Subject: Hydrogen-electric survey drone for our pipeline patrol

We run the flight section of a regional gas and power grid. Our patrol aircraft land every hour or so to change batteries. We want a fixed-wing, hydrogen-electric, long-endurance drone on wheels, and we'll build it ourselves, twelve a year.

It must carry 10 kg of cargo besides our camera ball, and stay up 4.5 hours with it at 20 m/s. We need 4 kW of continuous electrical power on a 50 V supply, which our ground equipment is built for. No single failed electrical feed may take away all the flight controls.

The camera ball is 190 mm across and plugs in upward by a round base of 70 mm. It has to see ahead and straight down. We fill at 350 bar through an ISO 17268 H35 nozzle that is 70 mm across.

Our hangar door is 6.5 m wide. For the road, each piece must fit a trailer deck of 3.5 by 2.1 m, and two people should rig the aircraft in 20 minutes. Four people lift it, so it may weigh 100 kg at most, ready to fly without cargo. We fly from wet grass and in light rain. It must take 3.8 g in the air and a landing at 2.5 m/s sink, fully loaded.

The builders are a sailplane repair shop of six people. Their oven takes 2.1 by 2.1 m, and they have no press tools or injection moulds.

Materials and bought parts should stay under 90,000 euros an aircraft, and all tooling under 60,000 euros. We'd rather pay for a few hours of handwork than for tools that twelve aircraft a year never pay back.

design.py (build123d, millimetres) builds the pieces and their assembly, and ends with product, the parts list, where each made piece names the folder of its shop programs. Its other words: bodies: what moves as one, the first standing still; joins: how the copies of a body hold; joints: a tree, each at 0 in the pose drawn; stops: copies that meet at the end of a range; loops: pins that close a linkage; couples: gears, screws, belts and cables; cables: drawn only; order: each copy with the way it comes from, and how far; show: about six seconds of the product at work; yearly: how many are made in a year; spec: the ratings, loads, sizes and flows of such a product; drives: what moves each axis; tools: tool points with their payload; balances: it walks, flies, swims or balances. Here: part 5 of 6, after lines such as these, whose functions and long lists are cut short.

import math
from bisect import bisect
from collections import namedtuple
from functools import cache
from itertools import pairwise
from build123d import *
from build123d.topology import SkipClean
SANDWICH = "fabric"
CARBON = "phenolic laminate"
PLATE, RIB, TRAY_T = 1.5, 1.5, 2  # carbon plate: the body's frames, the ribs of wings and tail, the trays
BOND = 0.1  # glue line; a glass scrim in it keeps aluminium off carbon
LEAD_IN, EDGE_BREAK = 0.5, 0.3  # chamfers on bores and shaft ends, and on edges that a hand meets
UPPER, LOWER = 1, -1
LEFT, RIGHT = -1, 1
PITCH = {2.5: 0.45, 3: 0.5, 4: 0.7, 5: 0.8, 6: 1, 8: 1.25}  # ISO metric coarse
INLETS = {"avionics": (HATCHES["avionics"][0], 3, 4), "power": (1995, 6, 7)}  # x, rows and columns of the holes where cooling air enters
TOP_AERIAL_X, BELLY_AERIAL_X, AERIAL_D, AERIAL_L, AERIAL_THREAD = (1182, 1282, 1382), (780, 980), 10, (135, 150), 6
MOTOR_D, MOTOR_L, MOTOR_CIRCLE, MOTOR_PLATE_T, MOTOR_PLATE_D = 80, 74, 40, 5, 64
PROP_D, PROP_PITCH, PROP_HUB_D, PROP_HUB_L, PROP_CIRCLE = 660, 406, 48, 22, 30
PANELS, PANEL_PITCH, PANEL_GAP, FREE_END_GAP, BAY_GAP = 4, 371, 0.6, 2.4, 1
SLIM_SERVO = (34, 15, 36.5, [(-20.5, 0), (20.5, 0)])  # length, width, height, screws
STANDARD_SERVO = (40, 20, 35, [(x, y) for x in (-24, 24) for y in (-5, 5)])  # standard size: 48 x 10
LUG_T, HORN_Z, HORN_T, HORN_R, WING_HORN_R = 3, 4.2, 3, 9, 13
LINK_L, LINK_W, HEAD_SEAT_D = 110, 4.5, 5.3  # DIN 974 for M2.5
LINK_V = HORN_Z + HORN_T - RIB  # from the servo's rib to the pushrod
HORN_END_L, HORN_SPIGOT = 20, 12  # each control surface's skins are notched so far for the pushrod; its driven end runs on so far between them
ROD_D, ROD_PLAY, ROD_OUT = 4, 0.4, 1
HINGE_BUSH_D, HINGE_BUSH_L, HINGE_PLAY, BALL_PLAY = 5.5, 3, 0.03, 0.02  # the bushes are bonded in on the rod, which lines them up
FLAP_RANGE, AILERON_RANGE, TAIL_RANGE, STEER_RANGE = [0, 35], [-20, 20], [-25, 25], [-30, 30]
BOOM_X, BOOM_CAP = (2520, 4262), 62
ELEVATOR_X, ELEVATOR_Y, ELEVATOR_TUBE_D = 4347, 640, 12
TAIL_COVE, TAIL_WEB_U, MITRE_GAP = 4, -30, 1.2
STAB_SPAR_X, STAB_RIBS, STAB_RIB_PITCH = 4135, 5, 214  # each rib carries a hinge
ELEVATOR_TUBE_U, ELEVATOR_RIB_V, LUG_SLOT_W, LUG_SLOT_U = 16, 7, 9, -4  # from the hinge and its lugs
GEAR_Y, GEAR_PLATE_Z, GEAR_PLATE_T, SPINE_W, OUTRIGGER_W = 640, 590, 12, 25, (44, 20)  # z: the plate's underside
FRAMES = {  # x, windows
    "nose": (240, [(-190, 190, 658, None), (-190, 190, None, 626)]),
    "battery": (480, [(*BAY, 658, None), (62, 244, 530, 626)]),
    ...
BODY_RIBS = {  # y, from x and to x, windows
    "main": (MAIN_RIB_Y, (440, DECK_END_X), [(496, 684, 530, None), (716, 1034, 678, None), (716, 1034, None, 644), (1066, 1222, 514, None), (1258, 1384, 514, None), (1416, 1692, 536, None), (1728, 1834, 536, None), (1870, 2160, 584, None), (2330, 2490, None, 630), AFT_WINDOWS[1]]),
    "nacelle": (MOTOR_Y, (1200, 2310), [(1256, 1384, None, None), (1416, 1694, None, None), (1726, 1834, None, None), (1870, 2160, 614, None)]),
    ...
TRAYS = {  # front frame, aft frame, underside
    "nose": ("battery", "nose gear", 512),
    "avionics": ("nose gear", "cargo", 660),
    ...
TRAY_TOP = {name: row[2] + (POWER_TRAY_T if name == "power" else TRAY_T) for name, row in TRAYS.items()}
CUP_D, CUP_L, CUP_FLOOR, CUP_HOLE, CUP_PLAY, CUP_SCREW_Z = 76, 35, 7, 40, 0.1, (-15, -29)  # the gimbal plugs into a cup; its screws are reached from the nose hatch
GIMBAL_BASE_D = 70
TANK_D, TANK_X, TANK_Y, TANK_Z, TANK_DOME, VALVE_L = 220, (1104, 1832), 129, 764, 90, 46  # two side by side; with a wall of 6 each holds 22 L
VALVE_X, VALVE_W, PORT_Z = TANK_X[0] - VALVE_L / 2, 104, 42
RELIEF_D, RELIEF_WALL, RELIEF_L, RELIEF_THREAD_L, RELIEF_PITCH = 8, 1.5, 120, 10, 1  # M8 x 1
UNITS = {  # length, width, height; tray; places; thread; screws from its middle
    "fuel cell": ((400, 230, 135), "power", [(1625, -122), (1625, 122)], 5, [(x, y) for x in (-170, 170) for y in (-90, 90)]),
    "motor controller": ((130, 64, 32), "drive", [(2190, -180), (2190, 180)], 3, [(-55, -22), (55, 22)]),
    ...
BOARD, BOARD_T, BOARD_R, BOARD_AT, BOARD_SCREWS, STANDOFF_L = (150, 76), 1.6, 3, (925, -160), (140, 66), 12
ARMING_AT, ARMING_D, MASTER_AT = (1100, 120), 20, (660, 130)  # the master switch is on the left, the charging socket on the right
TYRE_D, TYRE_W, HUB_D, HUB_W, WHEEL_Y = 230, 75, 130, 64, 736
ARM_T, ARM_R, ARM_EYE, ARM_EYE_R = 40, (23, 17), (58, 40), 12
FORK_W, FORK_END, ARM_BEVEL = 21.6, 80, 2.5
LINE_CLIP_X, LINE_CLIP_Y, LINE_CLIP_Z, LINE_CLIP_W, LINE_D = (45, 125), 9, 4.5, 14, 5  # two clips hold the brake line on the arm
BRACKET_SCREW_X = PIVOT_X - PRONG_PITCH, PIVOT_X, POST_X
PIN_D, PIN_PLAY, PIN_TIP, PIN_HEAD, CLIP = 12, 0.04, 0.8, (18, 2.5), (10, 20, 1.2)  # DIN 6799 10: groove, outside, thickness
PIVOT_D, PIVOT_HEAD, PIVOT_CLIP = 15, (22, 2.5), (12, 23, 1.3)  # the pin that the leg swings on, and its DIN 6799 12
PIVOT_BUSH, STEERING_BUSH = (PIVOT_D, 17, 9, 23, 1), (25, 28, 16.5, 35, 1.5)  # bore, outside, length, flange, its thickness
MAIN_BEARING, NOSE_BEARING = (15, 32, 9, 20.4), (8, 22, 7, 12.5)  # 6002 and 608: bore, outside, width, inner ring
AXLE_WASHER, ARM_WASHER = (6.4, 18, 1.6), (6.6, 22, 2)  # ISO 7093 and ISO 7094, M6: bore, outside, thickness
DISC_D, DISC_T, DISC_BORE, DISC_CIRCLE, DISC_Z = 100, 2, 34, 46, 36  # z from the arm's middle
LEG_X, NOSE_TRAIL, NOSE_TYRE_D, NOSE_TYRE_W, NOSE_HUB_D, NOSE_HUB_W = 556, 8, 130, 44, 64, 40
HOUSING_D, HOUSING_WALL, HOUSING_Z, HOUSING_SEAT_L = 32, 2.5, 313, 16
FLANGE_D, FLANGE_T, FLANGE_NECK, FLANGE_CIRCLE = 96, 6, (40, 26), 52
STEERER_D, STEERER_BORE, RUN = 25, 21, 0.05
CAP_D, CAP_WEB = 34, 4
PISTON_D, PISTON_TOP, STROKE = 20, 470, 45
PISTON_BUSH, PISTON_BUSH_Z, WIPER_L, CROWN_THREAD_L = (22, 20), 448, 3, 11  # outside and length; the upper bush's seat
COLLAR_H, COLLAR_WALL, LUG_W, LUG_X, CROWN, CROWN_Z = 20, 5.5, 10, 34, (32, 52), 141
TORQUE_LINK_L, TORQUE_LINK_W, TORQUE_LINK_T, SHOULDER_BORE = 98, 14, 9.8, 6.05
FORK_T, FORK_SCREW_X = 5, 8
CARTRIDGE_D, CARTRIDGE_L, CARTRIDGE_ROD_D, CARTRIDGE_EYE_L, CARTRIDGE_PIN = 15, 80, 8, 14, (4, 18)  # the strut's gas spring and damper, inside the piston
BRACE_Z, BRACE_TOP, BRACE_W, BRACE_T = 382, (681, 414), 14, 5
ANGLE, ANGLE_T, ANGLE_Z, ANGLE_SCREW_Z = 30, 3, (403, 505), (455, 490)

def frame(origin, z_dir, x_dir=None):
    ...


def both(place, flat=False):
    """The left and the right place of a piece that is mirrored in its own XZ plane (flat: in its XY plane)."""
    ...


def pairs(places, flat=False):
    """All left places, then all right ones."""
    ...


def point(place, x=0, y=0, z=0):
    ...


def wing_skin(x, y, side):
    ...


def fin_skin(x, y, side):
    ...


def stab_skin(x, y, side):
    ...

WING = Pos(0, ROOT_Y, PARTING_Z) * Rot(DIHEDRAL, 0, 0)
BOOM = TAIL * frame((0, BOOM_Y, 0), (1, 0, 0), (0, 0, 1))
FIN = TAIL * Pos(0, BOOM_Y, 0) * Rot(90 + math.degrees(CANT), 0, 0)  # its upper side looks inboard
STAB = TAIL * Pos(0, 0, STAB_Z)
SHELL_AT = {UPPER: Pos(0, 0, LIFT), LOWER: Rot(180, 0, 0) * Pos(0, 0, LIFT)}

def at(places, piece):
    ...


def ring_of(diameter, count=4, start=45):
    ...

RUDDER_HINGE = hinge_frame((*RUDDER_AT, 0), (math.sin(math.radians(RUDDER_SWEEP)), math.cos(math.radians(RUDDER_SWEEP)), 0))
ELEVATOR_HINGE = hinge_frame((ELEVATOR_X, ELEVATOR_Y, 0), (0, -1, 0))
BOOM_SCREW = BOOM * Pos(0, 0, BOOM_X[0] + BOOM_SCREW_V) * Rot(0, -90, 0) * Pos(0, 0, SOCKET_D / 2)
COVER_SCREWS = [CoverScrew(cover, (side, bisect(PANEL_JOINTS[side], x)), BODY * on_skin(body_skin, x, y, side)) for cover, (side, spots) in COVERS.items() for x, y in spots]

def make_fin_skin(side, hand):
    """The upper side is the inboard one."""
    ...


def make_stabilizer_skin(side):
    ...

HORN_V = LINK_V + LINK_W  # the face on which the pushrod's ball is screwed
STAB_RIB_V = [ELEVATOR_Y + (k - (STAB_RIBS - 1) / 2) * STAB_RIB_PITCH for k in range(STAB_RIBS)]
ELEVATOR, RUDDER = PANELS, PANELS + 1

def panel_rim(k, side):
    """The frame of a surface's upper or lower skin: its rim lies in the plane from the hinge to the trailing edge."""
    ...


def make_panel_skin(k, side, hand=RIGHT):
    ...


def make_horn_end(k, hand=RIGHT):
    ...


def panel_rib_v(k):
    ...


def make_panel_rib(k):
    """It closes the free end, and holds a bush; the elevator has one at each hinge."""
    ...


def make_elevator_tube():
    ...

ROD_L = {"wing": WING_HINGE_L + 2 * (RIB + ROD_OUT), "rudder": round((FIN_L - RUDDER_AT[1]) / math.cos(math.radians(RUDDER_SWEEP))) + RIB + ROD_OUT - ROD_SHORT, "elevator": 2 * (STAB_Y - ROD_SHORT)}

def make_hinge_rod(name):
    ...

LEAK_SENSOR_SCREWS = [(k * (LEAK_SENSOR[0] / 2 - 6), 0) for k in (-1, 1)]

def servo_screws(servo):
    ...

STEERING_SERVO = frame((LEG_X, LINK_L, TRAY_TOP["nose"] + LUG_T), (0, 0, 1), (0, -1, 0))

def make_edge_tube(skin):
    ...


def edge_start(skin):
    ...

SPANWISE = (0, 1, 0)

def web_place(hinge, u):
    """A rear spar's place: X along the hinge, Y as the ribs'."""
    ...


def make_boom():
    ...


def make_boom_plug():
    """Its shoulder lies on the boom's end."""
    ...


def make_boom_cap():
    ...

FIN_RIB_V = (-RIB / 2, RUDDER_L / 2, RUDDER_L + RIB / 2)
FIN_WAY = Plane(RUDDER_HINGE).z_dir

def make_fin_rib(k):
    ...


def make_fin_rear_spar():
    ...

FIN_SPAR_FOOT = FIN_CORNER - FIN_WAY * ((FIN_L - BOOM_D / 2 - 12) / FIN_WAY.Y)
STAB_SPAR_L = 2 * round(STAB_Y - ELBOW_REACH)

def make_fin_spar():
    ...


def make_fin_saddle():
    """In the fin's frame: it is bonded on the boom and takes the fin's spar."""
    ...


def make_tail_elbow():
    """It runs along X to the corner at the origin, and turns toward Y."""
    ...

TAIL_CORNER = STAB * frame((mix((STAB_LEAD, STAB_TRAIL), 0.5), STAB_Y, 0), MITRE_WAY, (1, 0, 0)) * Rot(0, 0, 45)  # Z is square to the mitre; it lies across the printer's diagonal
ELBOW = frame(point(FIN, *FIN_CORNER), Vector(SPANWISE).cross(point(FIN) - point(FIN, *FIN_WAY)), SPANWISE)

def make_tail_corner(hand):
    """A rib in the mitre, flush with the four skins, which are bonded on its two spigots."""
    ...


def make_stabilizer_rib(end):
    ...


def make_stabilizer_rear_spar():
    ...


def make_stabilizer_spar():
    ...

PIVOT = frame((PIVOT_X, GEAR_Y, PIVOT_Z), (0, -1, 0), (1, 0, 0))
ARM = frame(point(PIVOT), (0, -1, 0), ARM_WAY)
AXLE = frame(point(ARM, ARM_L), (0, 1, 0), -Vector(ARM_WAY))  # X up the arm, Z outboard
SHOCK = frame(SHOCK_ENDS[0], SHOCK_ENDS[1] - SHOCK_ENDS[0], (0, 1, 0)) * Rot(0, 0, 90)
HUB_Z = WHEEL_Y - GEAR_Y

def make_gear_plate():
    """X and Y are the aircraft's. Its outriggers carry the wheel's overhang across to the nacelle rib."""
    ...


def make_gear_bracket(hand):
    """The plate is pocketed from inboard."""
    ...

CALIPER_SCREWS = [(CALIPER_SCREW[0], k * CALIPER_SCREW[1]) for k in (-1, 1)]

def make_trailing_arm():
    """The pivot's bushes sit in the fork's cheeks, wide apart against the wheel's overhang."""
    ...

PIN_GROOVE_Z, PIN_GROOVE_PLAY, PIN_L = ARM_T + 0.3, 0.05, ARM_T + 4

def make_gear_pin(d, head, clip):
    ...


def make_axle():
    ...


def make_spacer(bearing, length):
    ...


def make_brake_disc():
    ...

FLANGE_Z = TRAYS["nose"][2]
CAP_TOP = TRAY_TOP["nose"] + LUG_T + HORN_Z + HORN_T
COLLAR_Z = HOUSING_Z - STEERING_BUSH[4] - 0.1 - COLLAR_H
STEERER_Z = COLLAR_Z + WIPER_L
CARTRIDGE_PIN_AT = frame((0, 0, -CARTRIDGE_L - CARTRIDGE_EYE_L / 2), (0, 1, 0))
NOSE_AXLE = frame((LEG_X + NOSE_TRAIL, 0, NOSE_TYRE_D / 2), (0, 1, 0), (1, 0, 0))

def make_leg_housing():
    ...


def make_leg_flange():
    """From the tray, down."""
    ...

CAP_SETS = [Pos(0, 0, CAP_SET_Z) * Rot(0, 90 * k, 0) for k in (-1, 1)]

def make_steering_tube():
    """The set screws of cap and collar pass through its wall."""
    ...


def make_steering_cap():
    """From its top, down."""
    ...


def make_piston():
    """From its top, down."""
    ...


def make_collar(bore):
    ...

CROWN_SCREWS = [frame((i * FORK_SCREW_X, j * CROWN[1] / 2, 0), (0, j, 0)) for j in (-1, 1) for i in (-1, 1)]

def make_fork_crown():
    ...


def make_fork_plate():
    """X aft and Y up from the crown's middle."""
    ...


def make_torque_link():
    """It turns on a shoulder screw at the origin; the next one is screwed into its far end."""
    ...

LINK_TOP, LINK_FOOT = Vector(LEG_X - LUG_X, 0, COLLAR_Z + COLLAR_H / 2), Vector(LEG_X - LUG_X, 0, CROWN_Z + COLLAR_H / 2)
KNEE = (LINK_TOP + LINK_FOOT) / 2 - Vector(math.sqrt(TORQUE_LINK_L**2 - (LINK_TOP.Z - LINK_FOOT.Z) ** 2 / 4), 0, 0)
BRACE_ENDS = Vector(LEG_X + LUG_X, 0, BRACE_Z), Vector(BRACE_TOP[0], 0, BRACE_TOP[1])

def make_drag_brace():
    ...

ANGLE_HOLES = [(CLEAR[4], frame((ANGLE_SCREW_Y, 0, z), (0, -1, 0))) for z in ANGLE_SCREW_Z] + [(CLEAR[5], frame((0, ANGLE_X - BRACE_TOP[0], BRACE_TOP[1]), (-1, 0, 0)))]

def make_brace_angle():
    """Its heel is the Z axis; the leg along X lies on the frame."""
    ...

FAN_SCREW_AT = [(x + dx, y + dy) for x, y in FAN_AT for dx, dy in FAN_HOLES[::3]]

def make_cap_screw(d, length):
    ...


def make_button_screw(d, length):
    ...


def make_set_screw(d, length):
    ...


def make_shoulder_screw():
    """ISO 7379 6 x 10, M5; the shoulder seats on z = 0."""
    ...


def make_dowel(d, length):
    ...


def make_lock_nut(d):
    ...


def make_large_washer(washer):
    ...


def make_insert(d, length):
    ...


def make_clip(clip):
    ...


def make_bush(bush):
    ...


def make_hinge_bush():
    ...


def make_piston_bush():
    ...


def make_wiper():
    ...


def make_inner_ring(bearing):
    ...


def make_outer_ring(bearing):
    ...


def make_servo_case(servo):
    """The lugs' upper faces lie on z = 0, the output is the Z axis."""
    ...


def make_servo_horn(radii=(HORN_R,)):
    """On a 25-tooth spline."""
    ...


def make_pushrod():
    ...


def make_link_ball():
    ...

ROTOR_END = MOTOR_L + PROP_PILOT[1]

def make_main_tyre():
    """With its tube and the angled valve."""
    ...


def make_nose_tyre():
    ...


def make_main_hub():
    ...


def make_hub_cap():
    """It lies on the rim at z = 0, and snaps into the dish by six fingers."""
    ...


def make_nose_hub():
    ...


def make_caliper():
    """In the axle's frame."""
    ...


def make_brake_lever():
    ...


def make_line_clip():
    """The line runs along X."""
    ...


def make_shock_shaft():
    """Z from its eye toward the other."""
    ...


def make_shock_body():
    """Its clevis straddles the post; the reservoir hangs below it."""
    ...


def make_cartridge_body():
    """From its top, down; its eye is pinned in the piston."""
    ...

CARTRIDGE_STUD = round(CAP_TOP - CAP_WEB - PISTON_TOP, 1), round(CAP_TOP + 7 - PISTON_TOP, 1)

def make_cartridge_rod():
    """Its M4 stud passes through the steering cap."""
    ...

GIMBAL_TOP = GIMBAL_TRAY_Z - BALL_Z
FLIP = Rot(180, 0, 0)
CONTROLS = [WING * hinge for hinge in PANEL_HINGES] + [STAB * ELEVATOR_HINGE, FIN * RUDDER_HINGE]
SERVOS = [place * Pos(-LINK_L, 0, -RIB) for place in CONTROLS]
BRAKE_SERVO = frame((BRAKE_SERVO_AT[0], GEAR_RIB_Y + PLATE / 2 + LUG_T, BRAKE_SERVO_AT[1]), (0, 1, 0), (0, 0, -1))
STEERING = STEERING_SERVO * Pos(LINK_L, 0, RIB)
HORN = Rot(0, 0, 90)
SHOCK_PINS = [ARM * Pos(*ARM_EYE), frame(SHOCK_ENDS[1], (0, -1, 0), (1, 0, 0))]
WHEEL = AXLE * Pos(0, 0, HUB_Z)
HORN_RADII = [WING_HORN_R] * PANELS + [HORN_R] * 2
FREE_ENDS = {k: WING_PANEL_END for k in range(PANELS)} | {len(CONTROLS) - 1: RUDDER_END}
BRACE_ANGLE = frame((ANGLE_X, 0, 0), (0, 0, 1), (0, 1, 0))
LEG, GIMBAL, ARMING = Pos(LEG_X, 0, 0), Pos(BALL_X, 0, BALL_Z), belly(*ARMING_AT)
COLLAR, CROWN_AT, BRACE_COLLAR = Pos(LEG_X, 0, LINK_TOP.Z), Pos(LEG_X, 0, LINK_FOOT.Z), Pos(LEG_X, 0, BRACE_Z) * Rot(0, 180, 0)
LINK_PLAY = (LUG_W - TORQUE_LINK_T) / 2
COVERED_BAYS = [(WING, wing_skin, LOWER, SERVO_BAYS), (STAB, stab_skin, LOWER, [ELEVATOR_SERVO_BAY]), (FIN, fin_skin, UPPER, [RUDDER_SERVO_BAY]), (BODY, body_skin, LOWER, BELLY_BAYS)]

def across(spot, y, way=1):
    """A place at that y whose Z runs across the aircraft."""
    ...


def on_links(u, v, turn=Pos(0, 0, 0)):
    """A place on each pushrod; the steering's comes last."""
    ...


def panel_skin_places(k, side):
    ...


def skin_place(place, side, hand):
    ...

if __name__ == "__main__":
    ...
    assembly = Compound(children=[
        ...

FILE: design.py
        panel_skin_places(2, LOWER)[1] * make_panel_skin(2, LOWER, RIGHT),  # Right inner aileron lower skin-1
        both(CONTROLS[2])[1] * make_horn_end(2, RIGHT),  # Right inner aileron end-1
        *at(both(CONTROLS[2] * Pos(0, 0, panel_rib_v(2)), True), make_panel_rib(2)),  # Inner aileron rib
        panel_skin_places(3, UPPER)[1] * make_panel_skin(3, UPPER, RIGHT),  # Right outer aileron upper skin-1
        panel_skin_places(3, LOWER)[1] * make_panel_skin(3, LOWER, RIGHT),  # Right outer aileron lower skin-1
        both(CONTROLS[3])[1] * make_horn_end(3, RIGHT),  # Right outer aileron end-1
        *at(both(CONTROLS[3] * Pos(0, 0, panel_rib_v(3)), True), make_panel_rib(3)),  # Outer aileron rib
        *at(pairs(SERVOS[:-1]), make_servo_case(SLIM_SERVO)),  # Slim servo
        *at(pairs([place * HORN for place in SERVOS[:-1]]), make_servo_horn((HORN_R, WING_HORN_R))),  # Slim servo horn
        *at(pairs([place * Pos(*p, RIB) for place in SERVOS[:-1] for p in servo_screws(SLIM_SERVO)]), make_cap_screw(2.5, 6)),  # Slim servo screw, thread lock
        *at(both(SERVOS[-1]), make_servo_case(STANDARD_SERVO)),  # Rudder servo
        *at(both(SERVOS[-1] * HORN), make_servo_horn()),  # Rudder servo horn
        *at(pairs([SERVOS[-1] * Pos(*p, RIB) for p in servo_screws(STANDARD_SERVO)]), make_cap_screw(2.5, 6)),  # Rudder servo screw, thread lock
        *at([*both(BRAKE_SERVO), STEERING_SERVO], make_servo_case(STANDARD_SERVO)),  # Gear servo

        *at([*both(BRAKE_SERVO * HORN.inverse()), STEERING_SERVO * HORN], make_servo_horn()),  # Gear servo horn
        *at([place * Pos(*p, -LUG_T - thick) * FLIP for place, thick in zip((*both(BRAKE_SERVO), STEERING_SERVO), (PLATE, PLATE, TRAY_T)) for p in servo_screws(STANDARD_SERVO)], make_cap_screw(2.5, 6)),  # Gear servo screw, thread lock
        *at(on_links(-LINK_L, LINK_V), make_pushrod()),  # Pushrod
        *at(on_links(-LINK_L, LINK_V), make_link_ball()),  # Servo ball
        *at(on_links(0, LINK_V), make_link_ball()),  # Horn ball
        *at(on_links(-LINK_L, HORN_V), make_cap_screw(2.5, 8)),  # Servo ball screw, thread lock
        *at(on_links(0, LINK_V, FLIP)[:-1] + [STEERING * Pos(0, HORN_R, HORN_V)], make_cap_screw(2.5, 8)),  # Horn ball screw, thread lock
        *at(on_links(0, HORN_V, FLIP)[:-1], make_insert(2.5, 4)),  # Horn insert
        *at(pairs([control * Pos(0, 0, PANEL_GAP) for control in CONTROLS]), make_hinge_bush()),  # Horn bush
        *at(pairs([CONTROLS[k] * Pos(0, 0, end - HINGE_BUSH_L) for k, end in FREE_ENDS.items()]), make_hinge_bush()),  # End bush
        *at(both(BOOM * Pos(0, 0, BOOM_X[0])), make_boom()),  # Boom
        *at(both(BOOM * Pos(0, 0, BOOM_X[0])), make_boom_plug()),  # Boom plug
        *at(both(BOOM_SCREW), make_button_screw(6, 12)),  # Boom screw, thread lock
        *at(both(BOOM * Pos(0, 0, BOOM_X[1])), make_boom_cap()),  # Boom cap
        *at(both(FIN, True), make_fin_saddle()),  # Fin saddle
        *at(both(FIN * frame(FIN_SPAR_FOOT, FIN_WAY, (0, 0, 1))), make_fin_spar()),  # Fin spar
        *at(both(CONTROLS[-1] * Pos(0, 0, FIN_RIB_V[0]), True), make_fin_rib(0)),  # Fin rib A
        *at(both(CONTROLS[-1] * Pos(0, 0, FIN_RIB_V[1]), True), make_fin_rib(1)),  # Fin rib B
        *at(both(CONTROLS[-1] * Pos(0, 0, FIN_RIB_V[2]), True), make_fin_rib(2)),  # Fin rib C
        *at(both(FIN * web_place(RUDDER_HINGE, TAIL_WEB_U), True), make_fin_rear_spar()),  # Fin rear spar
        *at(both(FIN * edge_start(fin_skin)), make_edge_tube(fin_skin)),  # Fin edge tube
        *at([place * panel_rim(RUDDER, UPPER) for place in both(CONTROLS[RUDDER])], make_panel_skin(RUDDER, UPPER)),  # Rudder port skin
        *at([place * panel_rim(RUDDER, LOWER) for place in both(CONTROLS[RUDDER])], make_panel_skin(RUDDER, LOWER)),  # Rudder starboard skin
        *at(both(CONTROLS[RUDDER]), make_horn_end(RUDDER)),  # Rudder end
        *at(both(CONTROLS[RUDDER] * Pos(0, 0, panel_rib_v(RUDDER))), make_panel_rib(RUDDER)),  # Rudder rib
        *at(both(CONTROLS[-1] * Pos(0, 0, -RIB - ROD_OUT)), make_hinge_rod("rudder")),  # Rudder hinge rod
        skin_place(FIN, UPPER, LEFT) * make_fin_skin(UPPER, LEFT),  # Left inner fin skin-1
        skin_place(FIN, LOWER, LEFT) * make_fin_skin(LOWER, LEFT),  # Left outer fin skin-1
        skin_place(FIN, UPPER, RIGHT) * make_fin_skin(UPPER, RIGHT),  # Right inner fin skin-1
        skin_place(FIN, LOWER, RIGHT) * make_fin_skin(LOWER, RIGHT),  # Right outer fin skin-1
        *at(both(ELBOW, True), make_tail_elbow()),  # Tail elbow
        both(TAIL_CORNER)[0] * make_tail_corner(LEFT),  # Left tail corner-1
        both(TAIL_CORNER)[1] * make_tail_corner(RIGHT),  # Right tail corner-1
        STAB * frame((STAB_SPAR_X, -STAB_SPAR_L / 2, 0), SPANWISE, (0, 0, 1)) * make_stabilizer_spar(),  # Stabilizer spar-1
        *at([CONTROLS[-2] * Pos(0, 0, v) for v in STAB_RIB_V], make_stabilizer_rib(False)),  # Stabilizer rib
        *at(both(CONTROLS[-2] * Pos(0, 0, -RIB / 2), True), make_stabilizer_rib(True)),  # Stabilizer end rib
        STAB * web_place(ELEVATOR_HINGE, TAIL_WEB_U) * make_stabilizer_rear_spar(),  # Stabilizer rear spar-1
        STAB * edge_start(stab_skin) * make_edge_tube(stab_skin),  # Stabilizer edge tube-1
        *at([CONTROLS[-2] * Pos(0, 0, v - HINGE_BUSH_L / 2) for v in STAB_RIB_V], make_hinge_bush()),  # Stabilizer bush
        STAB * SHELL_AT[UPPER] * make_stabilizer_skin(UPPER),  # Upper stabilizer skin-1
        STAB * SHELL_AT[LOWER] * make_stabilizer_skin(LOWER),  # Lower stabilizer skin-1
        *at([STAB * Pos(ELEVATOR_X, 0) * SHELL_AT[side] for side in (UPPER, LOWER)], make_panel_skin(ELEVATOR, UPPER)),  # Elevator skin
        *at(both(CONTROLS[-2]), make_horn_end(ELEVATOR)),  # Elevator end
        *at([CONTROLS[-2] * Pos(0, 0, v + ELEVATOR_RIB_V) for v in STAB_RIB_V], make_panel_rib(ELEVATOR)),  # Elevator rib
        *at([CONTROLS[-2] * Pos(0, 0, v + ELEVATOR_RIB_V - HINGE_BUSH_L / 2) for v in STAB_RIB_V], make_hinge_bush()),  # Elevator bush
        CONTROLS[-2] * Pos(ELEVATOR_TUBE_U, 0, HORN_END_L + BOND) * make_elevator_tube(),  # Elevator tube-1
        CONTROLS[-2] * Pos(0, 0, ELEVATOR_Y - ROD_L["elevator"] / 2) * make_hinge_rod("elevator"),  # Elevator hinge rod-1
        *at(both(Pos(0, 0, GEAR_PLATE_Z + GEAR_PLATE_T / 2), True), make_gear_plate()),  # Gear plate
        *at(pairs([Pos(x, GEAR_Y, GEAR_PLATE_Z + GEAR_PLATE_T) for x in BRACKET_SCREW_X]), make_cap_screw(8, 25)),  # Bracket screw, thread lock
        both(PIVOT, True)[0] * make_gear_bracket(LEFT),  # Left gear bracket-1
        both(PIVOT, True)[1] * make_gear_bracket(RIGHT),  # Right gear bracket-1
        *at(pairs([ARM * turn * Pos(0, 0, -FORK_W / 2) for turn in (Pos(0, 0, 0), FLIP)]), make_bush(PIVOT_BUSH)),  # Pivot bush
        *at(both(ARM, True), make_trailing_arm()),  # Trailing arm
        *at(pairs([ARM * Pos(x, LINE_CLIP_Y, -ARM_T / 2) * FLIP for x in LINE_CLIP_X]), make_line_clip()),  # Brake line clip
        *at(both(SHOCK), make_shock_shaft()),  # Shock shaft
        *at(both(SHOCK), make_shock_body()),  # Shock body
        *at(both(ARM * Pos(0, 0, -ARM_T / 2)), make_gear_pin(PIVOT_D, PIVOT_HEAD, PIVOT_CLIP)),  # Pivot pin
        *at(both(ARM * Pos(0, 0, PIN_GROOVE_Z - ARM_T / 2)), make_clip(PIVOT_CLIP)),  # Pivot clip
        *at(pairs([place * Pos(0, 0, -ARM_T / 2) for place in SHOCK_PINS]), make_gear_pin(PIN_D, PIN_HEAD, CLIP)),  # Gear pin
        *at(pairs([place * Pos(0, 0, PIN_GROOVE_Z - ARM_T / 2) for place in SHOCK_PINS]), make_clip(CLIP)),  # Pin clip
        *at(both(AXLE), make_axle()),  # Axle
        *at(both(AXLE * FLIP * Pos(0, 0, ARM_T / 2)), make_large_washer(ARM_WASHER)),  # Arm washer
        *at(both(WHEEL * Pos(0, 0, HUB_W / 2)), make_large_washer(AXLE_WASHER)),  # Axle washer
        *at(pairs([AXLE * FLIP * Pos(0, 0, ARM_T / 2 + ARM_WASHER[2]), WHEEL * Pos(0, 0, HUB_W / 2 + AXLE_WASHER[2])]), make_button_screw(6, 12)),  # Axle screw, thread lock
        *at(both(WHEEL), make_main_hub()),  # Main hub
        *at(both(WHEEL), make_main_tyre()),  # Main tyre
        *at(both(WHEEL * Pos(0, 0, HUB_W / 2)), make_hub_cap()),  # Hub cap
        *at(pairs([WHEEL * turn * Pos(0, 0, -HUB_W / 2) for turn in (Pos(0, 0, 0), FLIP)]), make_inner_ring(MAIN_BEARING)),  # Main bearing inner ring
        *at(pairs([WHEEL * turn * Pos(0, 0, -HUB_W / 2) for turn in (Pos(0, 0, 0), FLIP)]), make_outer_ring(MAIN_BEARING)),  # Main bearing outer ring
        *at(both(WHEEL * Pos(0, 0, MAIN_BEARING[2] - HUB_W / 2)), make_spacer(MAIN_BEARING, HUB_W - 2 * MAIN_BEARING[2])),  # Main bearing spacer
        *at(both(AXLE * Pos(0, 0, DISC_Z)), make_brake_disc()),  # Brake disc
        *at(pairs([AXLE * Pos(*p, DISC_Z) * FLIP for p in ring_of(DISC_CIRCLE)]), make_cap_screw(4, 10)),  # Disc screw, thread lock
        *at(both(AXLE), make_caliper()),  # Brake caliper
        *at(both(AXLE), make_brake_lever()),  # Brake lever
        *at(pairs([AXLE * Pos(*p, -ARM_T / 2) * FLIP for p in CALIPER_SCREWS]), make_cap_screw(5, 50)),  # Caliper screw, thread lock
        LEG * Pos(0, 0, HOUSING_Z) * make_leg_housing(),  # Leg housing-1
        LEG * Pos(0, 0, FLANGE_Z) * make_leg_flange(),  # Leg flange-1
        *at([LEG * Pos(*p, TRAY_TOP["nose"]) for p in ring_of(FLANGE_CIRCLE)], make_cap_screw(4, 8)),  # Flange screw, thread lock
        *at([LEG * Pos(0, 0, FLANGE_Z), LEG * Pos(0, 0, HOUSING_Z) * FLIP], make_bush(STEERING_BUSH)),  # Steering bush
        LEG * Pos(0, 0, STEERER_Z) * make_steering_tube(),  # Steering tube-1
        *at([LEG * Pos(0, 0, z) for z in (STEERER_Z, PISTON_BUSH_Z)], make_piston_bush()),  # Piston bush
        LEG * Pos(0, 0, COLLAR_Z) * make_wiper(),  # Piston wiper-1
        LEG * Pos(0, 0, CAP_TOP) * make_steering_cap(),  # Steering cap-1
        *at([LEG * Pos(0, 0, CAP_TOP) * place * Pos(0, 0, CAP_D / 2) for place in CAP_SETS], make_set_screw(4, 6)),  # Cap set screw, thread lock
        COLLAR * make_collar(STEERER_D),  # Link collar-1
        BRACE_COLLAR * make_collar(HOUSING_D + RUN),  # Brace collar-1
        *at([place * Rot(0, 90, 0) * Pos(0, 0, d / 2 + 5) for place, d in ((COLLAR, PISTON_BUSH[0] + LEAD_IN), (BRACE_COLLAR, HOUSING_D), (CROWN_AT, PISTON_D))], make_set_screw(4, 5)),  # Collar set screw, thread lock
        frame(BRACE_ENDS[0] - Vector(0, BRACE_T / 2, 0), (0, -1, 0), BRACE_ENDS[1] - BRACE_ENDS[0]) * make_drag_brace(),  # Drag brace-1
        *at([across(end, -BRACE_T, -1) for end in BRACE_ENDS], make_cap_screw(5, 16)),  # Brace screw, thread lock
        across(BRACE_ENDS[1], ANGLE_T) * make_lock_nut(5),  # Brace nut-1
        BRACE_ANGLE * make_brace_angle(),  # Brace angle-1
        *at([BRACE_ANGLE * place * Pos(0, 0, -ANGLE_T) * FLIP for _, place in ANGLE_HOLES[:2]], make_cap_screw(4, 12)),  # Angle screw
        *at([BRACE_ANGLE * place * Pos(0, 0, PLATE) for _, place in ANGLE_HOLES[:2]], make_lock_nut(4)),  # Angle nut
        LEG * Pos(0, 0, PISTON_TOP) * make_piston(),  # Piston-1
        LEG * Pos(0, 0, PISTON_TOP) * make_cartridge_body(),  # Strut cartridge-1
        LEG * Pos(0, 0, PISTON_TOP) * make_cartridge_rod(),  # Cartridge rod-1
        LEG * Pos(0, 0, PISTON_TOP) * CARTRIDGE_PIN_AT * Pos(0, 0, -CARTRIDGE_PIN[1] / 2) * make_dowel(*CARTRIDGE_PIN),  # Cartridge pin-1
        LEG * Pos(0, 0, CAP_TOP) * make_lock_nut(4),  # Rebound nut-1
        CROWN_AT * make_fork_crown(),  # Fork crown-1
        *at(both(CROWN_AT * frame((0, (CROWN[1] + FORK_T) / 2, 0), (0, -1, 0), (1, 0, 0)), True), make_fork_plate()),  # Fork plate
        *at([CROWN_AT * place * Pos(0, 0, FORK_T) for place in CROWN_SCREWS], make_button_screw(5, 12)),  # Fork screw, thread lock
        *at([frame(a + Vector(0, y, 0), (0, -1, 0), b - a) for a, b, y in ((LINK_TOP, KNEE, -LUG_W / 2), (KNEE, LINK_FOOT, TORQUE_LINK_T / 2))], make_torque_link()),  # Torque link
        *at([across(LINK_TOP, 0, -1), across(KNEE, -LINK_PLAY), across(LINK_FOOT, 0, -1)], make_shoulder_screw()),  # Shoulder screw, thread lock
        NOSE_AXLE * make_nose_hub(),  # Nose hub-1
        NOSE_AXLE * make_nose_tyre(),  # Nose tyre-1
        *at(both(NOSE_AXLE * Pos(0, 0, NOSE_HUB_W / 2 - NOSE_BEARING[2])), make_inner_ring(NOSE_BEARING)),  # Nose bearing inner ring
        *at(both(NOSE_AXLE * Pos(0, 0, NOSE_HUB_W / 2 - NOSE_BEARING[2])), make_outer_ring(NOSE_BEARING)),  # Nose bearing outer ring
        NOSE_AXLE * Pos(0, 0, NOSE_BEARING[2] - NOSE_HUB_W / 2) * make_spacer(NOSE_BEARING, NOSE_HUB_W - 2 * NOSE_BEARING[2]),  # Nose bearing spacer-1
        *at(both(NOSE_AXLE * Pos(0, 0, NOSE_HUB_W / 2)), make_spacer(NOSE_BEARING, (CROWN[1] - NOSE_HUB_W) / 2)),  # Fork spacer
        NOSE_AXLE * Pos(0, 0, CROWN[1] / 2 + FORK_T) * make_cap_screw(8, 75),  # Nose axle-1
        NOSE_AXLE * FLIP * Pos(0, 0, CROWN[1] / 2 + FORK_T) * make_lock_nut(8),  # Nose axle nut-1
    ])


# ---------------------------------------------------------------- product
HANDS = {LEFT: "left", RIGHT: "right"}
PAINT, BARE = "#a9b9cc paint", "#26282b plastic"
UP, DOWN, AFT, FORE = (0, 0, 1), (0, 0, -1), (1, 0, 0), (-1, 0, 0)
PANEL_NAMES = ("inner flap", "outer flap", "inner aileron", "outer aileron")
BODY_PANELS = {UPPER: ("Fore shell", "Aft deck"), LOWER: ("Front belly", "Centre belly", "Aft belly")}
FAN_NAMES = [f"{word} {end} fan" for word in HANDS.values() for end in ("front", "aft")]
BAY_SKINS = [skin for _, skin, _, bays in COVERED_BAYS for _ in bays]
WING_RIB_NAMES = [f"Wing rib {letter}" for letter in "ABCDEFGHI"]
FRAME_NAMES = {name: f"{name.capitalize()} frame" for name in FRAMES}
UNIT_NAMES = {name: name.capitalize() for name in UNITS} | {"pump": "Coolant pump", "receiver": "Satellite receiver", "regulator": "Servo regulator"}


def copies(name, count, start=0):
    return [f"{name}-{start + k + 1}" for k in range(count)]


def side(name, hand, count=1):
    """One side's copies of a piece; the left ones come first."""
    return copies(name, count, count * (hand > 0))


def one(name, hand):
    return side(name, hand)[0]


def own(name, hand):
    """The copy of a piece that is made left and right."""
    return f"{HANDS[hand].capitalize()} {name}-1"


def spot(p, hand=RIGHT):
    x, y, z = p
    return [round(x, 4), round(hand * y, 4), round(z, 4)]


def way(place, x=0, y=0, z=0):
    return point(place, x, y, z) - point(place)


def made(material, finish, *names):
    return {name: {"folder": name.lower().replace(" ", "_").replace("-", "_"), "material": material, "finish": finish} for name in names}


def standard(bought, *names):
    return {name: {"bought": bought} for name in names}


def unit(bought, material, finish, grams, *names, **words):
    return {name: {"bought": bought, "material": material, "finish": finish, "grams": grams, **words} for name in names}


def threads(d, points, z, to, male=False):
    return [{"male": male, "d": d, "pitch": PITCH.get(d, 1), "from": [x, y, z], "to": [x, y, to]} for x, y in points]


def case(name, bought, grams, finish="black plastic"):
    _, _, _, d, screws = UNITS[name]
    return unit(bought, "aluminium 6061-T6", finish, grams, UNIT_NAMES[name], threads=threads(d, screws, 0, 2.6 * d))


def servo(name, bought, sizes, grams, radii=(HORN_R,)):
    return unit(bought, "aluminium 6061-T6", "black plastic", grams - 3, name, threads=threads(2.5, servo_screws(sizes), 0, -LUG_T)) | unit(bought, "aluminium 7075-T6", "aluminium", 3, f"{name} horn", threads=threads(2.5, [(r, 0) for r in radii], HORN_Z + HORN_T, HORN_Z))


def handed_names(*names):
    return [f"{word.capitalize()} {name}" for word in HANDS.values() for name in names]


MOTOR_NAME = "brushless outrunner motor 80 x 74, 100 rpm/V, 50 V 2800 W, sensorless"  # at full throttle on the ground its propeller asks 5.8 N m at 4600 rpm
GIMBAL_NAME = "sealed two-axis camera gimbal, 190 mm ball, direct-drive motors with absolute encoders and slip ring, 12 V 20 W"
SHOCK_NAME = "oil-gas shock absorber 165 x 45 with reservoir, negative chamber and bump rubber, 160 N/mm from 0 to 7200 N, damped with 3000 N at 1 m/s"
CARTRIDGE_NAME = "oil-gas shock absorber cartridge 15 x 45, progressive from 170 to 1800 N, damped with 1600 N at 1 m/s"
CALIPER_NAME = "cable-pulled disc brake caliper with return spring"
WHEEL_NAME = "wheel 230 x 75 with hollow, bolted split rim, disc seat, ribbed pneumatic tyre and tube with angled valve"
NOSE_WHEEL_NAME = "wheel 130 x 44 with bolted split rim and foam-filled tyre"
PUSHROD_NAME = "pushrod 110 mm with two M2.5 ball ends"
FAN_NAME = "fan 120 x 38 with potted brushless motor, IP68, 12 V 24 W"
HUB_BOSS = HUB_Z - DISC_Z - DISC_T
RELIEF_PORT = {"male": False, "d": RELIEF_D, "pitch": RELIEF_PITCH, "from": [0, PORT_Z, -VALVE_L / 2], "to": [0, PORT_Z - RELIEF_THREAD_L, -VALVE_L / 2]}
GIMBAL_THREADS = [{"male": False, "d": 4, "pitch": PITCH[4], "from": [GIMBAL_BASE_D / 2, 0, GIMBAL_TOP + z], "to": [CUP_D / 2 - 14, 0, GIMBAL_TOP + z]} for z in CUP_SCREW_Z]
PIECES = {
    **made(SANDWICH, PAINT, *BODY_PANELS[UPPER], *BODY_PANELS[LOWER], "Nose hatch", "Avionics hatch", "Power hatch", "Upper stabilizer skin", "Lower stabilizer skin", "Elevator skin", "Rudder port skin", "Rudder starboard skin"),
    **made(SANDWICH, PAINT, *handed_names("upper wing skin", "lower wing skin", "inner fin skin", "outer fin skin", *(f"{name} {half} skin" for name in PANEL_NAMES for half in ("upper", "lower")))),
    **made(CARBON, BARE, *FRAME_NAMES.values(), *(f"{name.capitalize()} rib" for name in (*BODY_RIBS, *PANEL_NAMES, "elevator", "rudder")), *(f"{name.capitalize()} tray" for name in (*TRAYS, "gimbal"))),
    **made(CARBON, BARE, "Leg deck", "Keel", "Spar cap", "Socket bulkhead", "Wing root rib", *WING_RIB_NAMES, "Wing rear spar", "Fin rib A", "Fin rib B", "Fin rib C", "Fin rear spar", "Stabilizer rib", "Stabilizer end rib", "Stabilizer rear spar"),
    **made(CARBON, BARE, "Carry-through tube", "Wing spar", "Front spar socket", "Front spar", "Fin spar", "Stabilizer spar", "Elevator tube", "Wing hinge rod", "Wing edge tube", "Fin edge tube", "Stabilizer edge tube"),
    **made(CARBON, PAINT, "Boom", "Boom socket"),
    **made("foam", "grey plastic", "Rim strip"),
    **made("PC", PAINT, "Servo cover"),
    **made("PA12", PAINT, "Radiator hatch", "Grille", "Camera fairing", "Boom cap", "Rudder end", "Elevator end", "Vent cowl", "Spinner", *handed_names("wing tip", "tail corner", *(f"{name} end" for name in PANEL_NAMES))),
    **made("PA12", "white plastic", "Tank cradle", "Cooling duct", "Fin saddle", "Drip tray", "Pitot block", "Spar nose", *(f"{name.capitalize()} baffle" for name in INLETS)),
    **made("aluminium 6061-T6", "aluminium", "Spar plug", "Boom plug", "Tail elbow", "Tray block", "Motor plate", "Boom hanger", "Hanger sleeve"),
    **made("aluminium 6061-T6", "aluminium", "Leg flange", "Steering cap", "Main bearing spacer", "Nose bearing spacer", "Fork spacer", "Gimbal cup", "Motor cleat"),
    **made("aluminium 6061-T6", "anodised aluminium", "Leg housing", "Brace angle", "Drag brace", "Fork plate", "Link collar", "Brace collar", "Fork crown"),
    **made("aluminium 7075-T6", "aluminium", "Gear plate"),
    **made("aluminium 7075-T6", "anodised aluminium", *handed_names("gear bracket"), "Trailing arm", "Steering tube", "Piston", "Torque link"),
    **made("stainless steel 304", "stainless steel", "Rudder hinge rod", "Elevator hinge rod", "Brake disc"),
    **made("alloy steel 42CrMo4", "zinc steel", "Gear pin", "Axle", "Pivot pin"),
    **made("stainless steel 316", "stainless steel", "Relief pipe"),
    **made("FR4", "green", "Servo board"),
    **standard("ISO4762 M2.5x6", "Slim servo screw, thread lock", "Rudder servo screw, thread lock", "Gear servo screw, thread lock"),
    **standard("ISO4762 M2.5x8", "Servo ball screw, thread lock", "Horn ball screw, thread lock"),
    **standard("ISO7380 M3x6", "Board screw, thread lock"),
    **standard("ISO7380 M3x8", "Cover screw", "Drive tray screw, thread lock", "Avionics screw, thread lock", "Standoff screw, thread lock", "Leak sensor screw"),
    **standard("ISO4762 M3x10", "Radiator screw, thread lock"),
    **standard("ISO4762 M4x8", "Cup screw, thread lock", "Flange screw, thread lock"),
    **standard("ISO4762 M4x10", "Disc screw, thread lock"),
    **standard("ISO4762 M4x12", "Gimbal screw, thread lock", "Motor screw, thread lock", "Angle screw"),
    **standard("ISO4762 M4x16", "Motor plate screw, thread lock"),
    **standard("ISO7380 M4x25", "Cleat screw"),
    **standard("ISO4762 M4x30", "Propeller screw, thread lock"),
    **standard("ISO4762 M4x40", "Spinner screw, thread lock"),
    **standard("ISO4762 M4x45", "Fan screw, thread lock"),
    **standard("ISO4762 M5x12", "Strap screw, thread lock"),
    **standard("ISO7380 M5x12", "Fuel cell screw, thread lock", "Tray screw, thread lock", "Fork screw, thread lock"),
    **standard("ISO4762 M5x16", "Brace screw, thread lock"),
    **standard("ISO4762 M5x50", "Caliper screw, thread lock"),
    **standard("ISO7380 M6x12", "Boom screw, thread lock", "Axle screw, thread lock"),
    **standard("ISO4762 M6x16", "Wing screw, thread lock"),
    **standard("ISO4762 M8x25", "Bracket screw, thread lock"),
    **standard("ISO4762 M8x75", "Nose axle"),
    **standard("ISO4762 M8x110", "Hanger bolt"),
    **standard("ISO4026 M4x6", "Cap set screw, thread lock"),
    **standard("ISO4026 M4x5", "Collar set screw, thread lock"),
    **standard("ISO2338 4x18", "Cartridge pin"),
    **standard("ISO10511 M4", "Angle nut", "Rebound nut", "Cleat nut"),
    **standard("ISO7040 M5", "Brace nut"),
    **standard("ISO7040 M8", "Nose axle nut", "Hanger nut"),
    **standard("INSERT M2.5x4", "Horn insert"),
    **standard("INSERT M5x8", "Cradle insert"),
    **standard("DIN6799 10", "Pin clip"),
    **standard("DIN6799 12", "Pivot clip"),
    **unit("BEARING 6002-2RS", "bearing steel 100Cr6", "steel", 9, "Main bearing inner ring"),
    **unit("BEARING 6002-2RS", "bearing steel 100Cr6", "steel", 22, "Main bearing outer ring"),
    **unit("BEARING 608-2RS", "bearing steel 100Cr6", "steel", 3, "Nose bearing inner ring"),
    **unit("BEARING 608-2RS", "bearing steel 100Cr6", "steel", 9, "Nose bearing outer ring"),
    **unit("large washer ISO7093 M6", "mild steel S235", "zinc steel", 2.7, "Axle washer"),
    **unit("extra large washer ISO7094 M6", "mild steel S235", "zinc steel", 5.4, "Arm washer"),
    **unit("shoulder screw 6 x 10, M5, ISO 7379, 12.9", "alloy steel 12.9", "blackened steel", 5.9, "Shoulder screw, thread lock", threads=threads(5, [(0, 0)], -2.4, -9.5, True)),
    **unit("flanged plain bush 15 x 17 x 9, flange 23, steel-backed PTFE", "mild steel S235", "zinc steel", 5, "Pivot bush"),
    **unit("flanged plain bush 25 x 28 x 16.5, flange 35, plastic", "filled pa6 with solid lubricant", "dark grey plastic", 3.8, "Steering bush"),
    **unit("plain bush 20 x 22 x 20, plastic", "filled pa6 with solid lubricant", "dark grey plastic", 1.9, "Piston bush"),
    **unit("plain bush 4 x 5.5 x 3, plastic", "filled pa6 with solid lubricant", "dark grey plastic", 0.05, "Horn bush", "End bush", "Wing rib bush", "Stabilizer bush", "Elevator bush"),
    **unit("rod wiper 20 x 25 x 3", "rubber NBR", "black rubber", 0.6, "Piston wiper"),
    **unit("rubber grommet, bore 8, for a 12 mm hole", "rubber", "black rubber", 0.6, "Grommet"),
    **unit("blind rubber grommet for an 80 mm hole", "rubber EPDM", "grey rubber", 20, "Filler blanking grommet"),
    **unit("blind rubber grommet for a 16 mm hole", "rubber EPDM", PAINT, 0.8, "Gear blanking grommet"),
    **unit("blind rubber grommet for an 8 mm hole", "rubber EPDM", PAINT, 0.3, "Tail blanking grommet"),
    **unit("push-on blow-off cap for an 8 mm pipe", "silicone", "grey rubber", 0.4, "Relief cap"),
    **unit("self-locking bonded nut plate M3", "stainless steel 304", "stainless steel", 3, "Nut plate", threads=threads(3, [(0, 0)], 0, 5)),
    **unit("hexagon standoff M3 x 12", "aluminium 6061-T6", "aluminium", 0.6, "Standoff", threads=threads(3, [(0, 0)], 0, STANDOFF_L)),
    **unit("rod antenna 135 mm with M6 stud, 2.4 GHz", "ABS", "grey plastic", 14, "Top antenna", threads=threads(AERIAL_THREAD, [(0, 0)], 0, -12, True)),
    **unit("rod antenna 150 mm with M6 stud, 1090 MHz", "ABS", "grey plastic", 15, "Belly antenna", threads=threads(AERIAL_THREAD, [(0, 0)], 0, -12, True)),
    **unit("thin panel nut M6", "brass C360", "nickel", 1.4, "Antenna nut", threads=threads(AERIAL_THREAD, [(0, 0)], 0, 3)),
    **unit("panel socket M20 for an arming plug, 12 V 2 A", "PA6", "black plastic", 12, "Arming socket", threads=threads(ARMING_D, [(0, 0)], 0, -12, True)),
    **unit("arming plug (safety stop link)", "PA6", "grey plastic", 6, "Arming plug"),
    **unit("thin panel nut M20", "PA6", "black plastic", 1, "Arming nut", "Panel nut", threads=threads(ARMING_D, [(0, 0)], 0, 3)),
    **unit("sealed latching push switch M20, recessed, four poles, 60 V 2 A", "PA6", "black plastic", 16, "Master switch", threads=threads(ARMING_D, [(0, 0)], 0, -12, True)),
    **unit("sealed panel socket M20 for the charger, 60 V 10 A", "PA6", "black plastic", 16, "Charging socket", threads=threads(ARMING_D, [(0, 0)], 0, -12, True)),
    **unit("hydrogen fill receptacle ISO 17268 H35, 350 bar, with check valve and filter", "stainless steel 316", "stainless steel", 190, "Fill receptacle", threads=threads(ARMING_D, [(0, 0)], 0, 14, True)),
    **unit("thin stainless panel nut M20", "stainless steel 316", "stainless steel", 8, "Receptacle nut", threads=threads(ARMING_D, [(0, 0)], 0, 3)),
    **unit("keyed blind-mate socket with floating insert, 12 poles, 7 A", "PA6", "black plastic", 22, "Harness socket"),
    **unit("keyed blind-mate plug, 12 poles, 7 A", "PA6", "black plastic", 22, "Harness plug"),
    **unit("forward camera module, 12 V 2 W", "aluminium 6061-T6", "black plastic", 30, "Nose camera"),

    **unit("heated pitot-static probe with airspeed sensor, 12 V 6 W", "aluminium 6061-T6", "aluminium", 30, "Pitot probe"),
    **unit(GIMBAL_NAME, "aluminium 6061-T6", "#3a3a42 paint", 400, "Gimbal base", threads=GIMBAL_THREADS),
    **unit(GIMBAL_NAME, "aluminium 6061-T6", "#2b2b33 paint", 800, "Gimbal yoke"),
    **unit(GIMBAL_NAME, "aluminium 6061-T6", "#3a3a42 paint", 1700, "Sensor ball"),
    **unit("carbon-wrapped aluminium hydrogen flight tank, 22 L, 350 bar", "carbon fibre", "black plastic", 4600, "Hydrogen tank", threads=[{"male": False, "d": 19.05, "pitch": 1.588, "from": [0, 0, 0], "to": [0, 0, 22]}]),
    **unit("normally closed tank valve 12 V 6 W with regulator, filler, pressure sensor and thermal relief", "aluminium 6061-T6", "aluminium", 450, "Tank valve", threads=[{"male": True, "d": 19.05, "pitch": 1.588, "from": [0, 0, 0], "to": [0, 0, 18]}, RELIEF_PORT]),
    **unit("two-screw saddle clamp 227 x 25 x 1.5 with welded lugs", "stainless steel 304", "stainless steel", 140, "Tank strap", flexible=True),
    **unit("self-adhesive EPDM sponge strip 25 x 5", "foam", "black rubber", 7, "Tank liner"),
    **case("fuel cell", "liquid-cooled fuel cell module 44 V 2000 W with blower, humidifier and controller", 5600, "aluminium"),
    **case("motor controller", "brushless motor controller 60 V 100 A with speed feedback and current limit", 260, "aluminium"),
    **case("contactor", "contactor 60 V 200 A, coil 12 V", 350),
    **case("fuse box", "power distribution unit 60 V 200 A with fuses, a current sensor for each battery, and a pre-charge relay with 22 ohms", 320),
    **case("buck-boost converter", "DC buck-boost converter 36-75 V to 49.8 V 2000 W with charge-current control and enable input", 640, "aluminium"),
    **case("converter", "DC converter 50 V to 12 V 300 W", 300, "aluminium"),
    **case("fuse block", "sealed blade fuse block 12 V 30 A, six ways", 60),
    **case("standby converter", "DC converter 50 V to 12 V 100 W with current limit", 90, "aluminium"),
    **case("pump", "coolant pump 12 V 20 W with three-way thermostat and ion filter", 420),
    **case("autopilot", "autopilot with inertial unit, barometer, two diode-coupled supply inputs and fused outputs, 12 V 5 W", 80),
    **case("receiver", "satellite receiver with compass, 5 V 1 W", 50),
    **case("radio", "data radio module 2.4 GHz, 12 V 10 W", 130),
    **case("transponder", "transponder module, 12 V 4 W", 70),
    **case("regulator", "servo regulator 50 V to 7.4 V 40 A", 160, "aluminium"),
    **unit("hydrogen leak sensor 12 V 1 W", "ABS", "black plastic", 25, "Leak sensor", threads=threads(3, LEAK_SENSOR_SCREWS, 0, 7.8)),
    **unit("lithium polymer battery 44.4 V 4.5 Ah 25 C with remotely switched protection board and thermistor", "lithium polymer", "blue plastic", 1280, "Battery"),
    **unit("hook-and-loop battery strap 25 mm with adhesive base", "fabric", "black fabric", 10, "Battery strap"),
    **unit("fin-and-tube radiator 280 x 244 x 45 with header and pressure cap, filled", "aluminium 3003-H14", "black paint", 1900, "Radiator", threads=threads(4, FAN_SCREW_AT, 0, -10)),
    **unit(FAN_NAME, "PBT-GF30", "black plastic", 230, "Fan frame"),
    **unit(FAN_NAME, "PBT-GF30", "black plastic", 80, "Fan wheel"),
    **unit(MOTOR_NAME, "aluminium 6061-T6", "dark grey paint", 750, "Motor stator", threads=threads(4, ring_of(MOTOR_CIRCLE), 0, 9)),
    **unit(MOTOR_NAME, "aluminium 6061-T6", "grey paint", 430, "Motor rotor", threads=threads(4, ring_of(PROP_CIRCLE), MOTOR_L, MOTOR_L - 10) + threads(4, [(0, 0)], ROTOR_END, ROTOR_END - 10)),
    **unit("two-blade carbon propeller 26 x 16, clockwise", "carbon fibre", "#5a6472 paint", 150, "Left propeller"),
    **unit("two-blade carbon propeller 26 x 16, anticlockwise", "carbon fibre", "#5a6472 paint", 150, "Right propeller"),
    **servo("Slim servo", "slim wing servo with magnetic encoder, 7.4 V, 3.1 N m", SLIM_SERVO, 48, (HORN_R, WING_HORN_R)),
    **servo("Rudder servo", "standard servo with magnetic encoder, 7.4 V, 2.3 N m", STANDARD_SERVO, 65),
    **servo("Gear servo", "standard servo with potentiometer, 7.4 V, 2.9 N m", STANDARD_SERVO, 68),
    **unit(PUSHROD_NAME, "stainless steel 304", "stainless steel", 7, "Pushrod"),
    **unit(PUSHROD_NAME, "stainless steel 304", "stainless steel", 0.4, "Servo ball", "Horn ball"),
    **unit(SHOCK_NAME, "aluminium 7075-T6", "#6b6a62 paint", 270, "Shock body"),
    **unit(SHOCK_NAME, "aluminium 7075-T6", "#6b6a62 paint", 90, "Shock shaft"),
    **unit(CARTRIDGE_NAME, "stainless steel 304", "stainless steel", 55, "Strut cartridge"),
    **unit(CARTRIDGE_NAME, "stainless steel 304", "stainless steel", 30, "Cartridge rod", threads=threads(4, [(0, 0)], *CARTRIDGE_STUD, True)),
    **unit(CALIPER_NAME, "aluminium 6061-T6", "dark grey paint", 105, "Brake caliper", threads=threads(5, CALIPER_SCREWS, ARM_T / 2, ARM_T / 2 + 11)),
    **unit(CALIPER_NAME, "stainless steel 304", "stainless steel", 12, "Brake lever"),
    **unit("bonded cable clip for a 5 mm line", "PA6", "black plastic", 0.6, "Brake line clip"),
    **unit(WHEEL_NAME, "aluminium 6061-T6", "#dfe6ee paint", 380, "Main hub", threads=threads(4, ring_of(DISC_CIRCLE), -HUB_BOSS, 10 - HUB_BOSS)),
    **unit(WHEEL_NAME, "rubber", "black rubber", 560, "Main tyre"),
    **unit("snap-in hub cap 108", "ABS", "#dfe6ee plastic", 14, "Hub cap"),
    **unit(NOSE_WHEEL_NAME, "aluminium 6061-T6", "#dfe6ee paint", 95, "Nose hub"),
    **unit(NOSE_WHEEL_NAME, "rubber", "black rubber", 200, "Nose tyre"),
}
PIECES["Relief pipe"]["threads"] = [RELIEF_PORT | {"male": True, "from": [0, 0, 0], "to": [0, 0, RELIEF_THREAD_L]}]
BODIES, JOINS, JOINTS, LOOPS, COUPLES, DRIVES = {"airframe": []}, [], [], [], [], []


def put(names, toward=None, travel=0, hand=RIGHT):
    names = [names] if isinstance(names, str) else names
    return {"put": names} | ({"from": spot(toward, hand), "travel": travel} if toward else {})


def group(name, steps, toward=None, travel=0, hand=RIGHT):
    """What is built aside, and then put in as one."""
    return [{"group": name, "steps": steps}, put(f"@{name}", toward, travel, hand)]


def join(how, first, *others):
    JOINS.extend([first, other, how] for other in others)


def joint(name, on, moves, members, place, axis, hand=RIGHT, kind="hinge", **words):
    """A body on its joint; the left side's mirrors the right side's."""
    BODIES.setdefault(moves, []).extend(members)
    turn = hand if kind == "hinge" else 1
    JOINTS.append({"name": name, "type": kind, "on": on, "moves": moves, "at": spot(place, hand), "axis": [turn * v for v in spot(axis, hand)], **words})


def loop(bodies, place, axis, hand=RIGHT):
    LOOPS.append({"between": bodies, "at": spot(place, hand), "axis": spot(axis, hand)})


def drive(name, fixed, moving, rated, peak, speed):
    DRIVES.append({"joint": name, "by": [fixed, moving], "rated": rated, "peak": peak, "speed": speed})


def servo_covers(skin, hand):
    return [copy for copy, under in zip(side("Servo cover", hand, len(BAY_SKINS)), BAY_SKINS) if under is skin]


def fitted_panel(name, panel, steps, toward, travel):
    """A panel of the body gets its nut plates and fittings before it is bonded on."""
    plates = [f"Nut plate-{k + 1}" for k, screw in enumerate(COVER_SCREWS) if screw.panel == panel]
    join("glue", f"{name}-1", *plates)
    return group(name.lower(), [put(f"{name}-1"), put(plates, -Vector(toward), 20), *steps], toward, travel)


def cover_screws(cover):
    return [put(f"Cover screw-{k + 1}", way(screw.place, z=1), 20) for k, screw in enumerate(COVER_SCREWS) if screw.cover == cover]


def linkage(name, moves, control, number, horn, limits, hand, radius=HORN_R):
    """A parallelogram from a servo's horn to what it moves."""
    axis = way(control, z=1)
    joint(f"{name} servo", "airframe", f"{name} horn", [horn, f"Servo ball-{number}", f"Servo ball screw, thread lock-{number}"], point(control, -LINK_L), axis, hand, range=limits)
    joint(f"{name} pushrod", f"{name} horn", f"{name} pushrod", [f"Pushrod-{number}"], point(control, -LINK_L, radius, HORN_V - LINK_W / 2), axis, hand)
    loop([f"{name} pushrod", moves], point(control, 0, radius, HORN_V - LINK_W / 2), axis, hand)
    BODIES[moves] += [f"Horn ball-{number}", f"Horn ball screw, thread lock-{number}"]


def link_number(k, hand):
    return k + 1 + len(CONTROLS) * (hand > 0)


def end_bush(k, hand):
    return side("End bush", hand, len(FREE_ENDS))[list(FREE_ENDS).index(k)]


def fit_pushrod(panel, k, hand, rib=None):
    """The bushes, the insert and the pushrod go on a control surface before it is hung."""
    n, inboard = link_number(k, hand), way(CONTROLS[k], z=-1)
    join("press", panel, f"Horn insert-{n}")  # melted in
    bushes = [(f"Horn bush-{n}", inboard)] + ([(end_bush(k, hand), -inboard)] if k in FREE_ENDS else [])
    for seat, (bush, _) in zip((panel, rib), bushes):
        join("glue", seat, bush)
    return [*(put(bush, toward, 10, hand) for bush, toward in bushes), put(f"Horn insert-{n}", inboard, 20, hand), put([f"Pushrod-{n}", f"Servo ball-{n}", f"Horn ball-{n}"], way(CONTROLS[k], x=-1), 30, hand), put(f"Horn ball screw, thread lock-{n}", inboard, 20, hand)]


def bond_panel(k, end, rib, skins, hand):
    """A control surface is closed in its moulds, on a rod that lines up its two ends. skins: each with the way from which it comes."""
    for skin in skins:
        join("glue", skin, end, rib)
    join("glue", *skins)
    return [put(end), *(put(skin, toward, 40, hand) for skin, toward in skins.items()), put(rib, way(CONTROLS[k], z=1), 10, hand), *fit_pushrod(end, k, hand, rib)]


def servo_of(k, hand):
    """A control's servo, its horn and its screws."""
    kind, n, count = ("Rudder servo", int(hand > 0), 4) if k == len(CONTROLS) - 1 else ("Slim servo", k + (len(CONTROLS) - 1) * (hand > 0), 2)
    return f"{kind}-{n + 1}", f"{kind} horn-{n + 1}", copies(f"{kind} screw, thread lock", count, count * n)


def mount_servo(k, hand):
    body, horn, screws = servo_of(k, hand)
    return [put(body, way(CONTROLS[k], z=-1), 12, hand), put(screws, way(CONTROLS[k], z=1), 12, hand), put(horn, way(CONTROLS[k], z=1), 12, hand)]


def hook_up(k, hand):
    return put(f"Servo ball screw, thread lock-{link_number(k, hand)}", way(CONTROLS[k], z=1), 12, hand)


def surface(name, k, members, limits, peak, speed, hand):
    body, horn, _ = servo_of(k, hand)
    bushes = [f"Horn bush-{link_number(k, hand)}", end_bush(k, hand)]
    joint(name, "airframe", name, [*members, *bushes, f"Horn insert-{link_number(k, hand)}"], point(CONTROLS[k]), way(CONTROLS[k], z=1), hand, range=limits)
    linkage(name, name, CONTROLS[k], link_number(k, hand), horn, limits, hand, HORN_RADII[k])
    drive(name, body, horn, peak / 2, peak, speed)


def wing(hand):
    word, spar, root_rib, web = HANDS[hand], one("Wing spar", hand), one("Wing root rib", hand), one("Wing rear spar", hand)
    ribs, up, outboard = [one(name, hand) for name in WING_RIB_NAMES], way(WING, z=1), way(CONTROLS[0], z=1)
    upper, lower, tip, plug = own("upper wing skin", hand), own("lower wing skin", hand), own("wing tip", hand), side("Harness plug", hand, 2)[0]
    join("glue", spar, one("Spar nose", hand), root_rib, *ribs)
    join("glue", one("Front spar", hand), one("Spar plug", hand), root_rib, *ribs[:2])
    join("glue", web, *ribs)
    join("glue", upper, lower, tip, web, root_rib, *ribs)
    join("glue", lower, tip, web, root_rib, *ribs, *servo_covers(wing_skin, hand))
    join("glue", root_rib, plug)
    edge, bushes = one("Wing edge tube", hand), side("Wing rib bush", hand, PANELS - 1)
    join("glue", edge, upper, lower, *ribs)
    for bush, rib in zip(bushes, ribs[2::2]):
        join("glue", bush, rib)
    join("glue", one("Wing hinge rod", hand), ribs[0], ribs[-1])  # a dab at each end; the rod draws out through the root rib's window
    steps = [put(spar), put(one("Spar nose", hand), (0, -1, 0), 20, hand), put(root_rib, (0, -1, 0), 400, hand)]
    steps += [put(rib, SPANWISE, 1520 - 180 * k, hand) for k, rib in enumerate(ribs)]
    steps += [put(one("Front spar", hand), (0, -1, 0), 400, hand), put(one("Spar plug", hand), (0, -1, 0), 40, hand), put(plug, (0, -1, 0), 40, hand), put(web, way(CONTROLS[0], y=-1), 100, hand)]
    steps += [put(bushes, outboard, 10, hand), put(edge, way(CONTROLS[0], x=-1), 30, hand)]
    for k, name in enumerate(PANEL_NAMES):
        ends, skins = (own(f"{name} end", hand), one(f"{name.capitalize()} rib", hand)), {own(f"{name} {half} skin", hand): way(CONTROLS[k] * panel_rim(k, face), z=1) for half, face in (("upper", UPPER), ("lower", LOWER))}
        surface(f"{word} {name}", k, [*skins, *ends], FLAP_RANGE if "flap" in name else AILERON_RANGE, 3.1, 660, hand)
        steps += [*mount_servo(k, hand), *group(f"{word} {name}", bond_panel(k, *ends, skins, hand), way(CONTROLS[k], x=1), 150, hand), hook_up(k, hand)]
    steps += [put(one("Wing hinge rod", hand), outboard, 1520, hand), put(lower, -up, 120, hand), put(upper, up, 160, hand), put(tip, way(WING, y=1), 40, hand), put(servo_covers(wing_skin, hand), -up, 20, hand)]
    return [*group(f"{word} wing", steps, SPANWISE, 420, hand), put(one("Wing screw, thread lock", hand), DOWN, 170)]


def fin(hand):
    word, k = HANDS[hand], len(CONTROLS) - 1
    boom, saddle, spar, web, *ends = (one(name, hand) for name in ("Boom", "Fin saddle", "Fin spar", "Fin rear spar", "Rudder end", "Rudder rib"))
    skins = {one(f"Rudder {half} skin", hand): way(FIN, z=hand * face) for half, face in (("port", UPPER), ("starboard", LOWER))}
    ribs, inner, outer, plug = [one(f"Fin rib {letter}", hand) for letter in "ABC"], own("inner fin skin", hand), own("outer fin skin", hand), side("Harness plug", hand, 2)[1]
    along, aft = way(CONTROLS[k], z=1), way(BOOM, z=1)
    join("glue", boom, one("Boom plug", hand), one("Boom cap", hand), saddle)
    join("glue", one("Boom plug", hand), plug)
    join("glue", spar, saddle, one("Tail elbow", hand), *ribs[:2])
    join("glue", web, *ribs)
    join("glue", inner, outer, boom, web, *ribs, *servo_covers(fin_skin, hand))
    join("glue", outer, boom, web, *ribs)
    join("glue", one("Fin edge tube", hand), inner, outer, *ribs[:2])
    join("glue", one("Rudder hinge rod", hand), ribs[0], ribs[2])  # a dab at each end; the tail's rods draw out through the corners
    join("glue", own("tail corner", hand), inner, outer, web, "Upper stabilizer skin-1", "Lower stabilizer skin-1", "Stabilizer rear spar-1")
    surface(f"{word} rudder", k, [*skins, *ends], TAIL_RANGE, 2.3, 600, hand)
    steps = [put(boom), put(one("Boom plug", hand), -aft, 40, hand), put(plug, -aft, 40, hand), put(one("Boom cap", hand), aft, 40, hand), put(saddle, way(FIN, y=1), 30, hand), put(spar, along, 100, hand)]
    steps += [put(ribs[0], along, 260, hand), *mount_servo(k, hand), put(ribs[1], along, 100, hand), put(web, way(CONTROLS[k], y=-1), 50, hand), put(ribs[2], way(CONTROLS[k], y=1), 50, hand), put(one("Fin edge tube", hand), way(CONTROLS[k], x=-1), 20, hand)]
    steps += [*group(f"{word} rudder", bond_panel(k, *ends, skins, hand), way(CONTROLS[k], x=1), 130, hand), hook_up(k, hand), put(one("Rudder hinge rod", hand), along, 340, hand)]
    return group(f"{word} fin and boom", steps + [put(inner, way(FIN, z=1), 60, hand), put(outer, way(FIN, z=-1), 60, hand), put(servo_covers(fin_skin, hand), way(FIN, z=1), 20, hand)], -along, 110, hand)
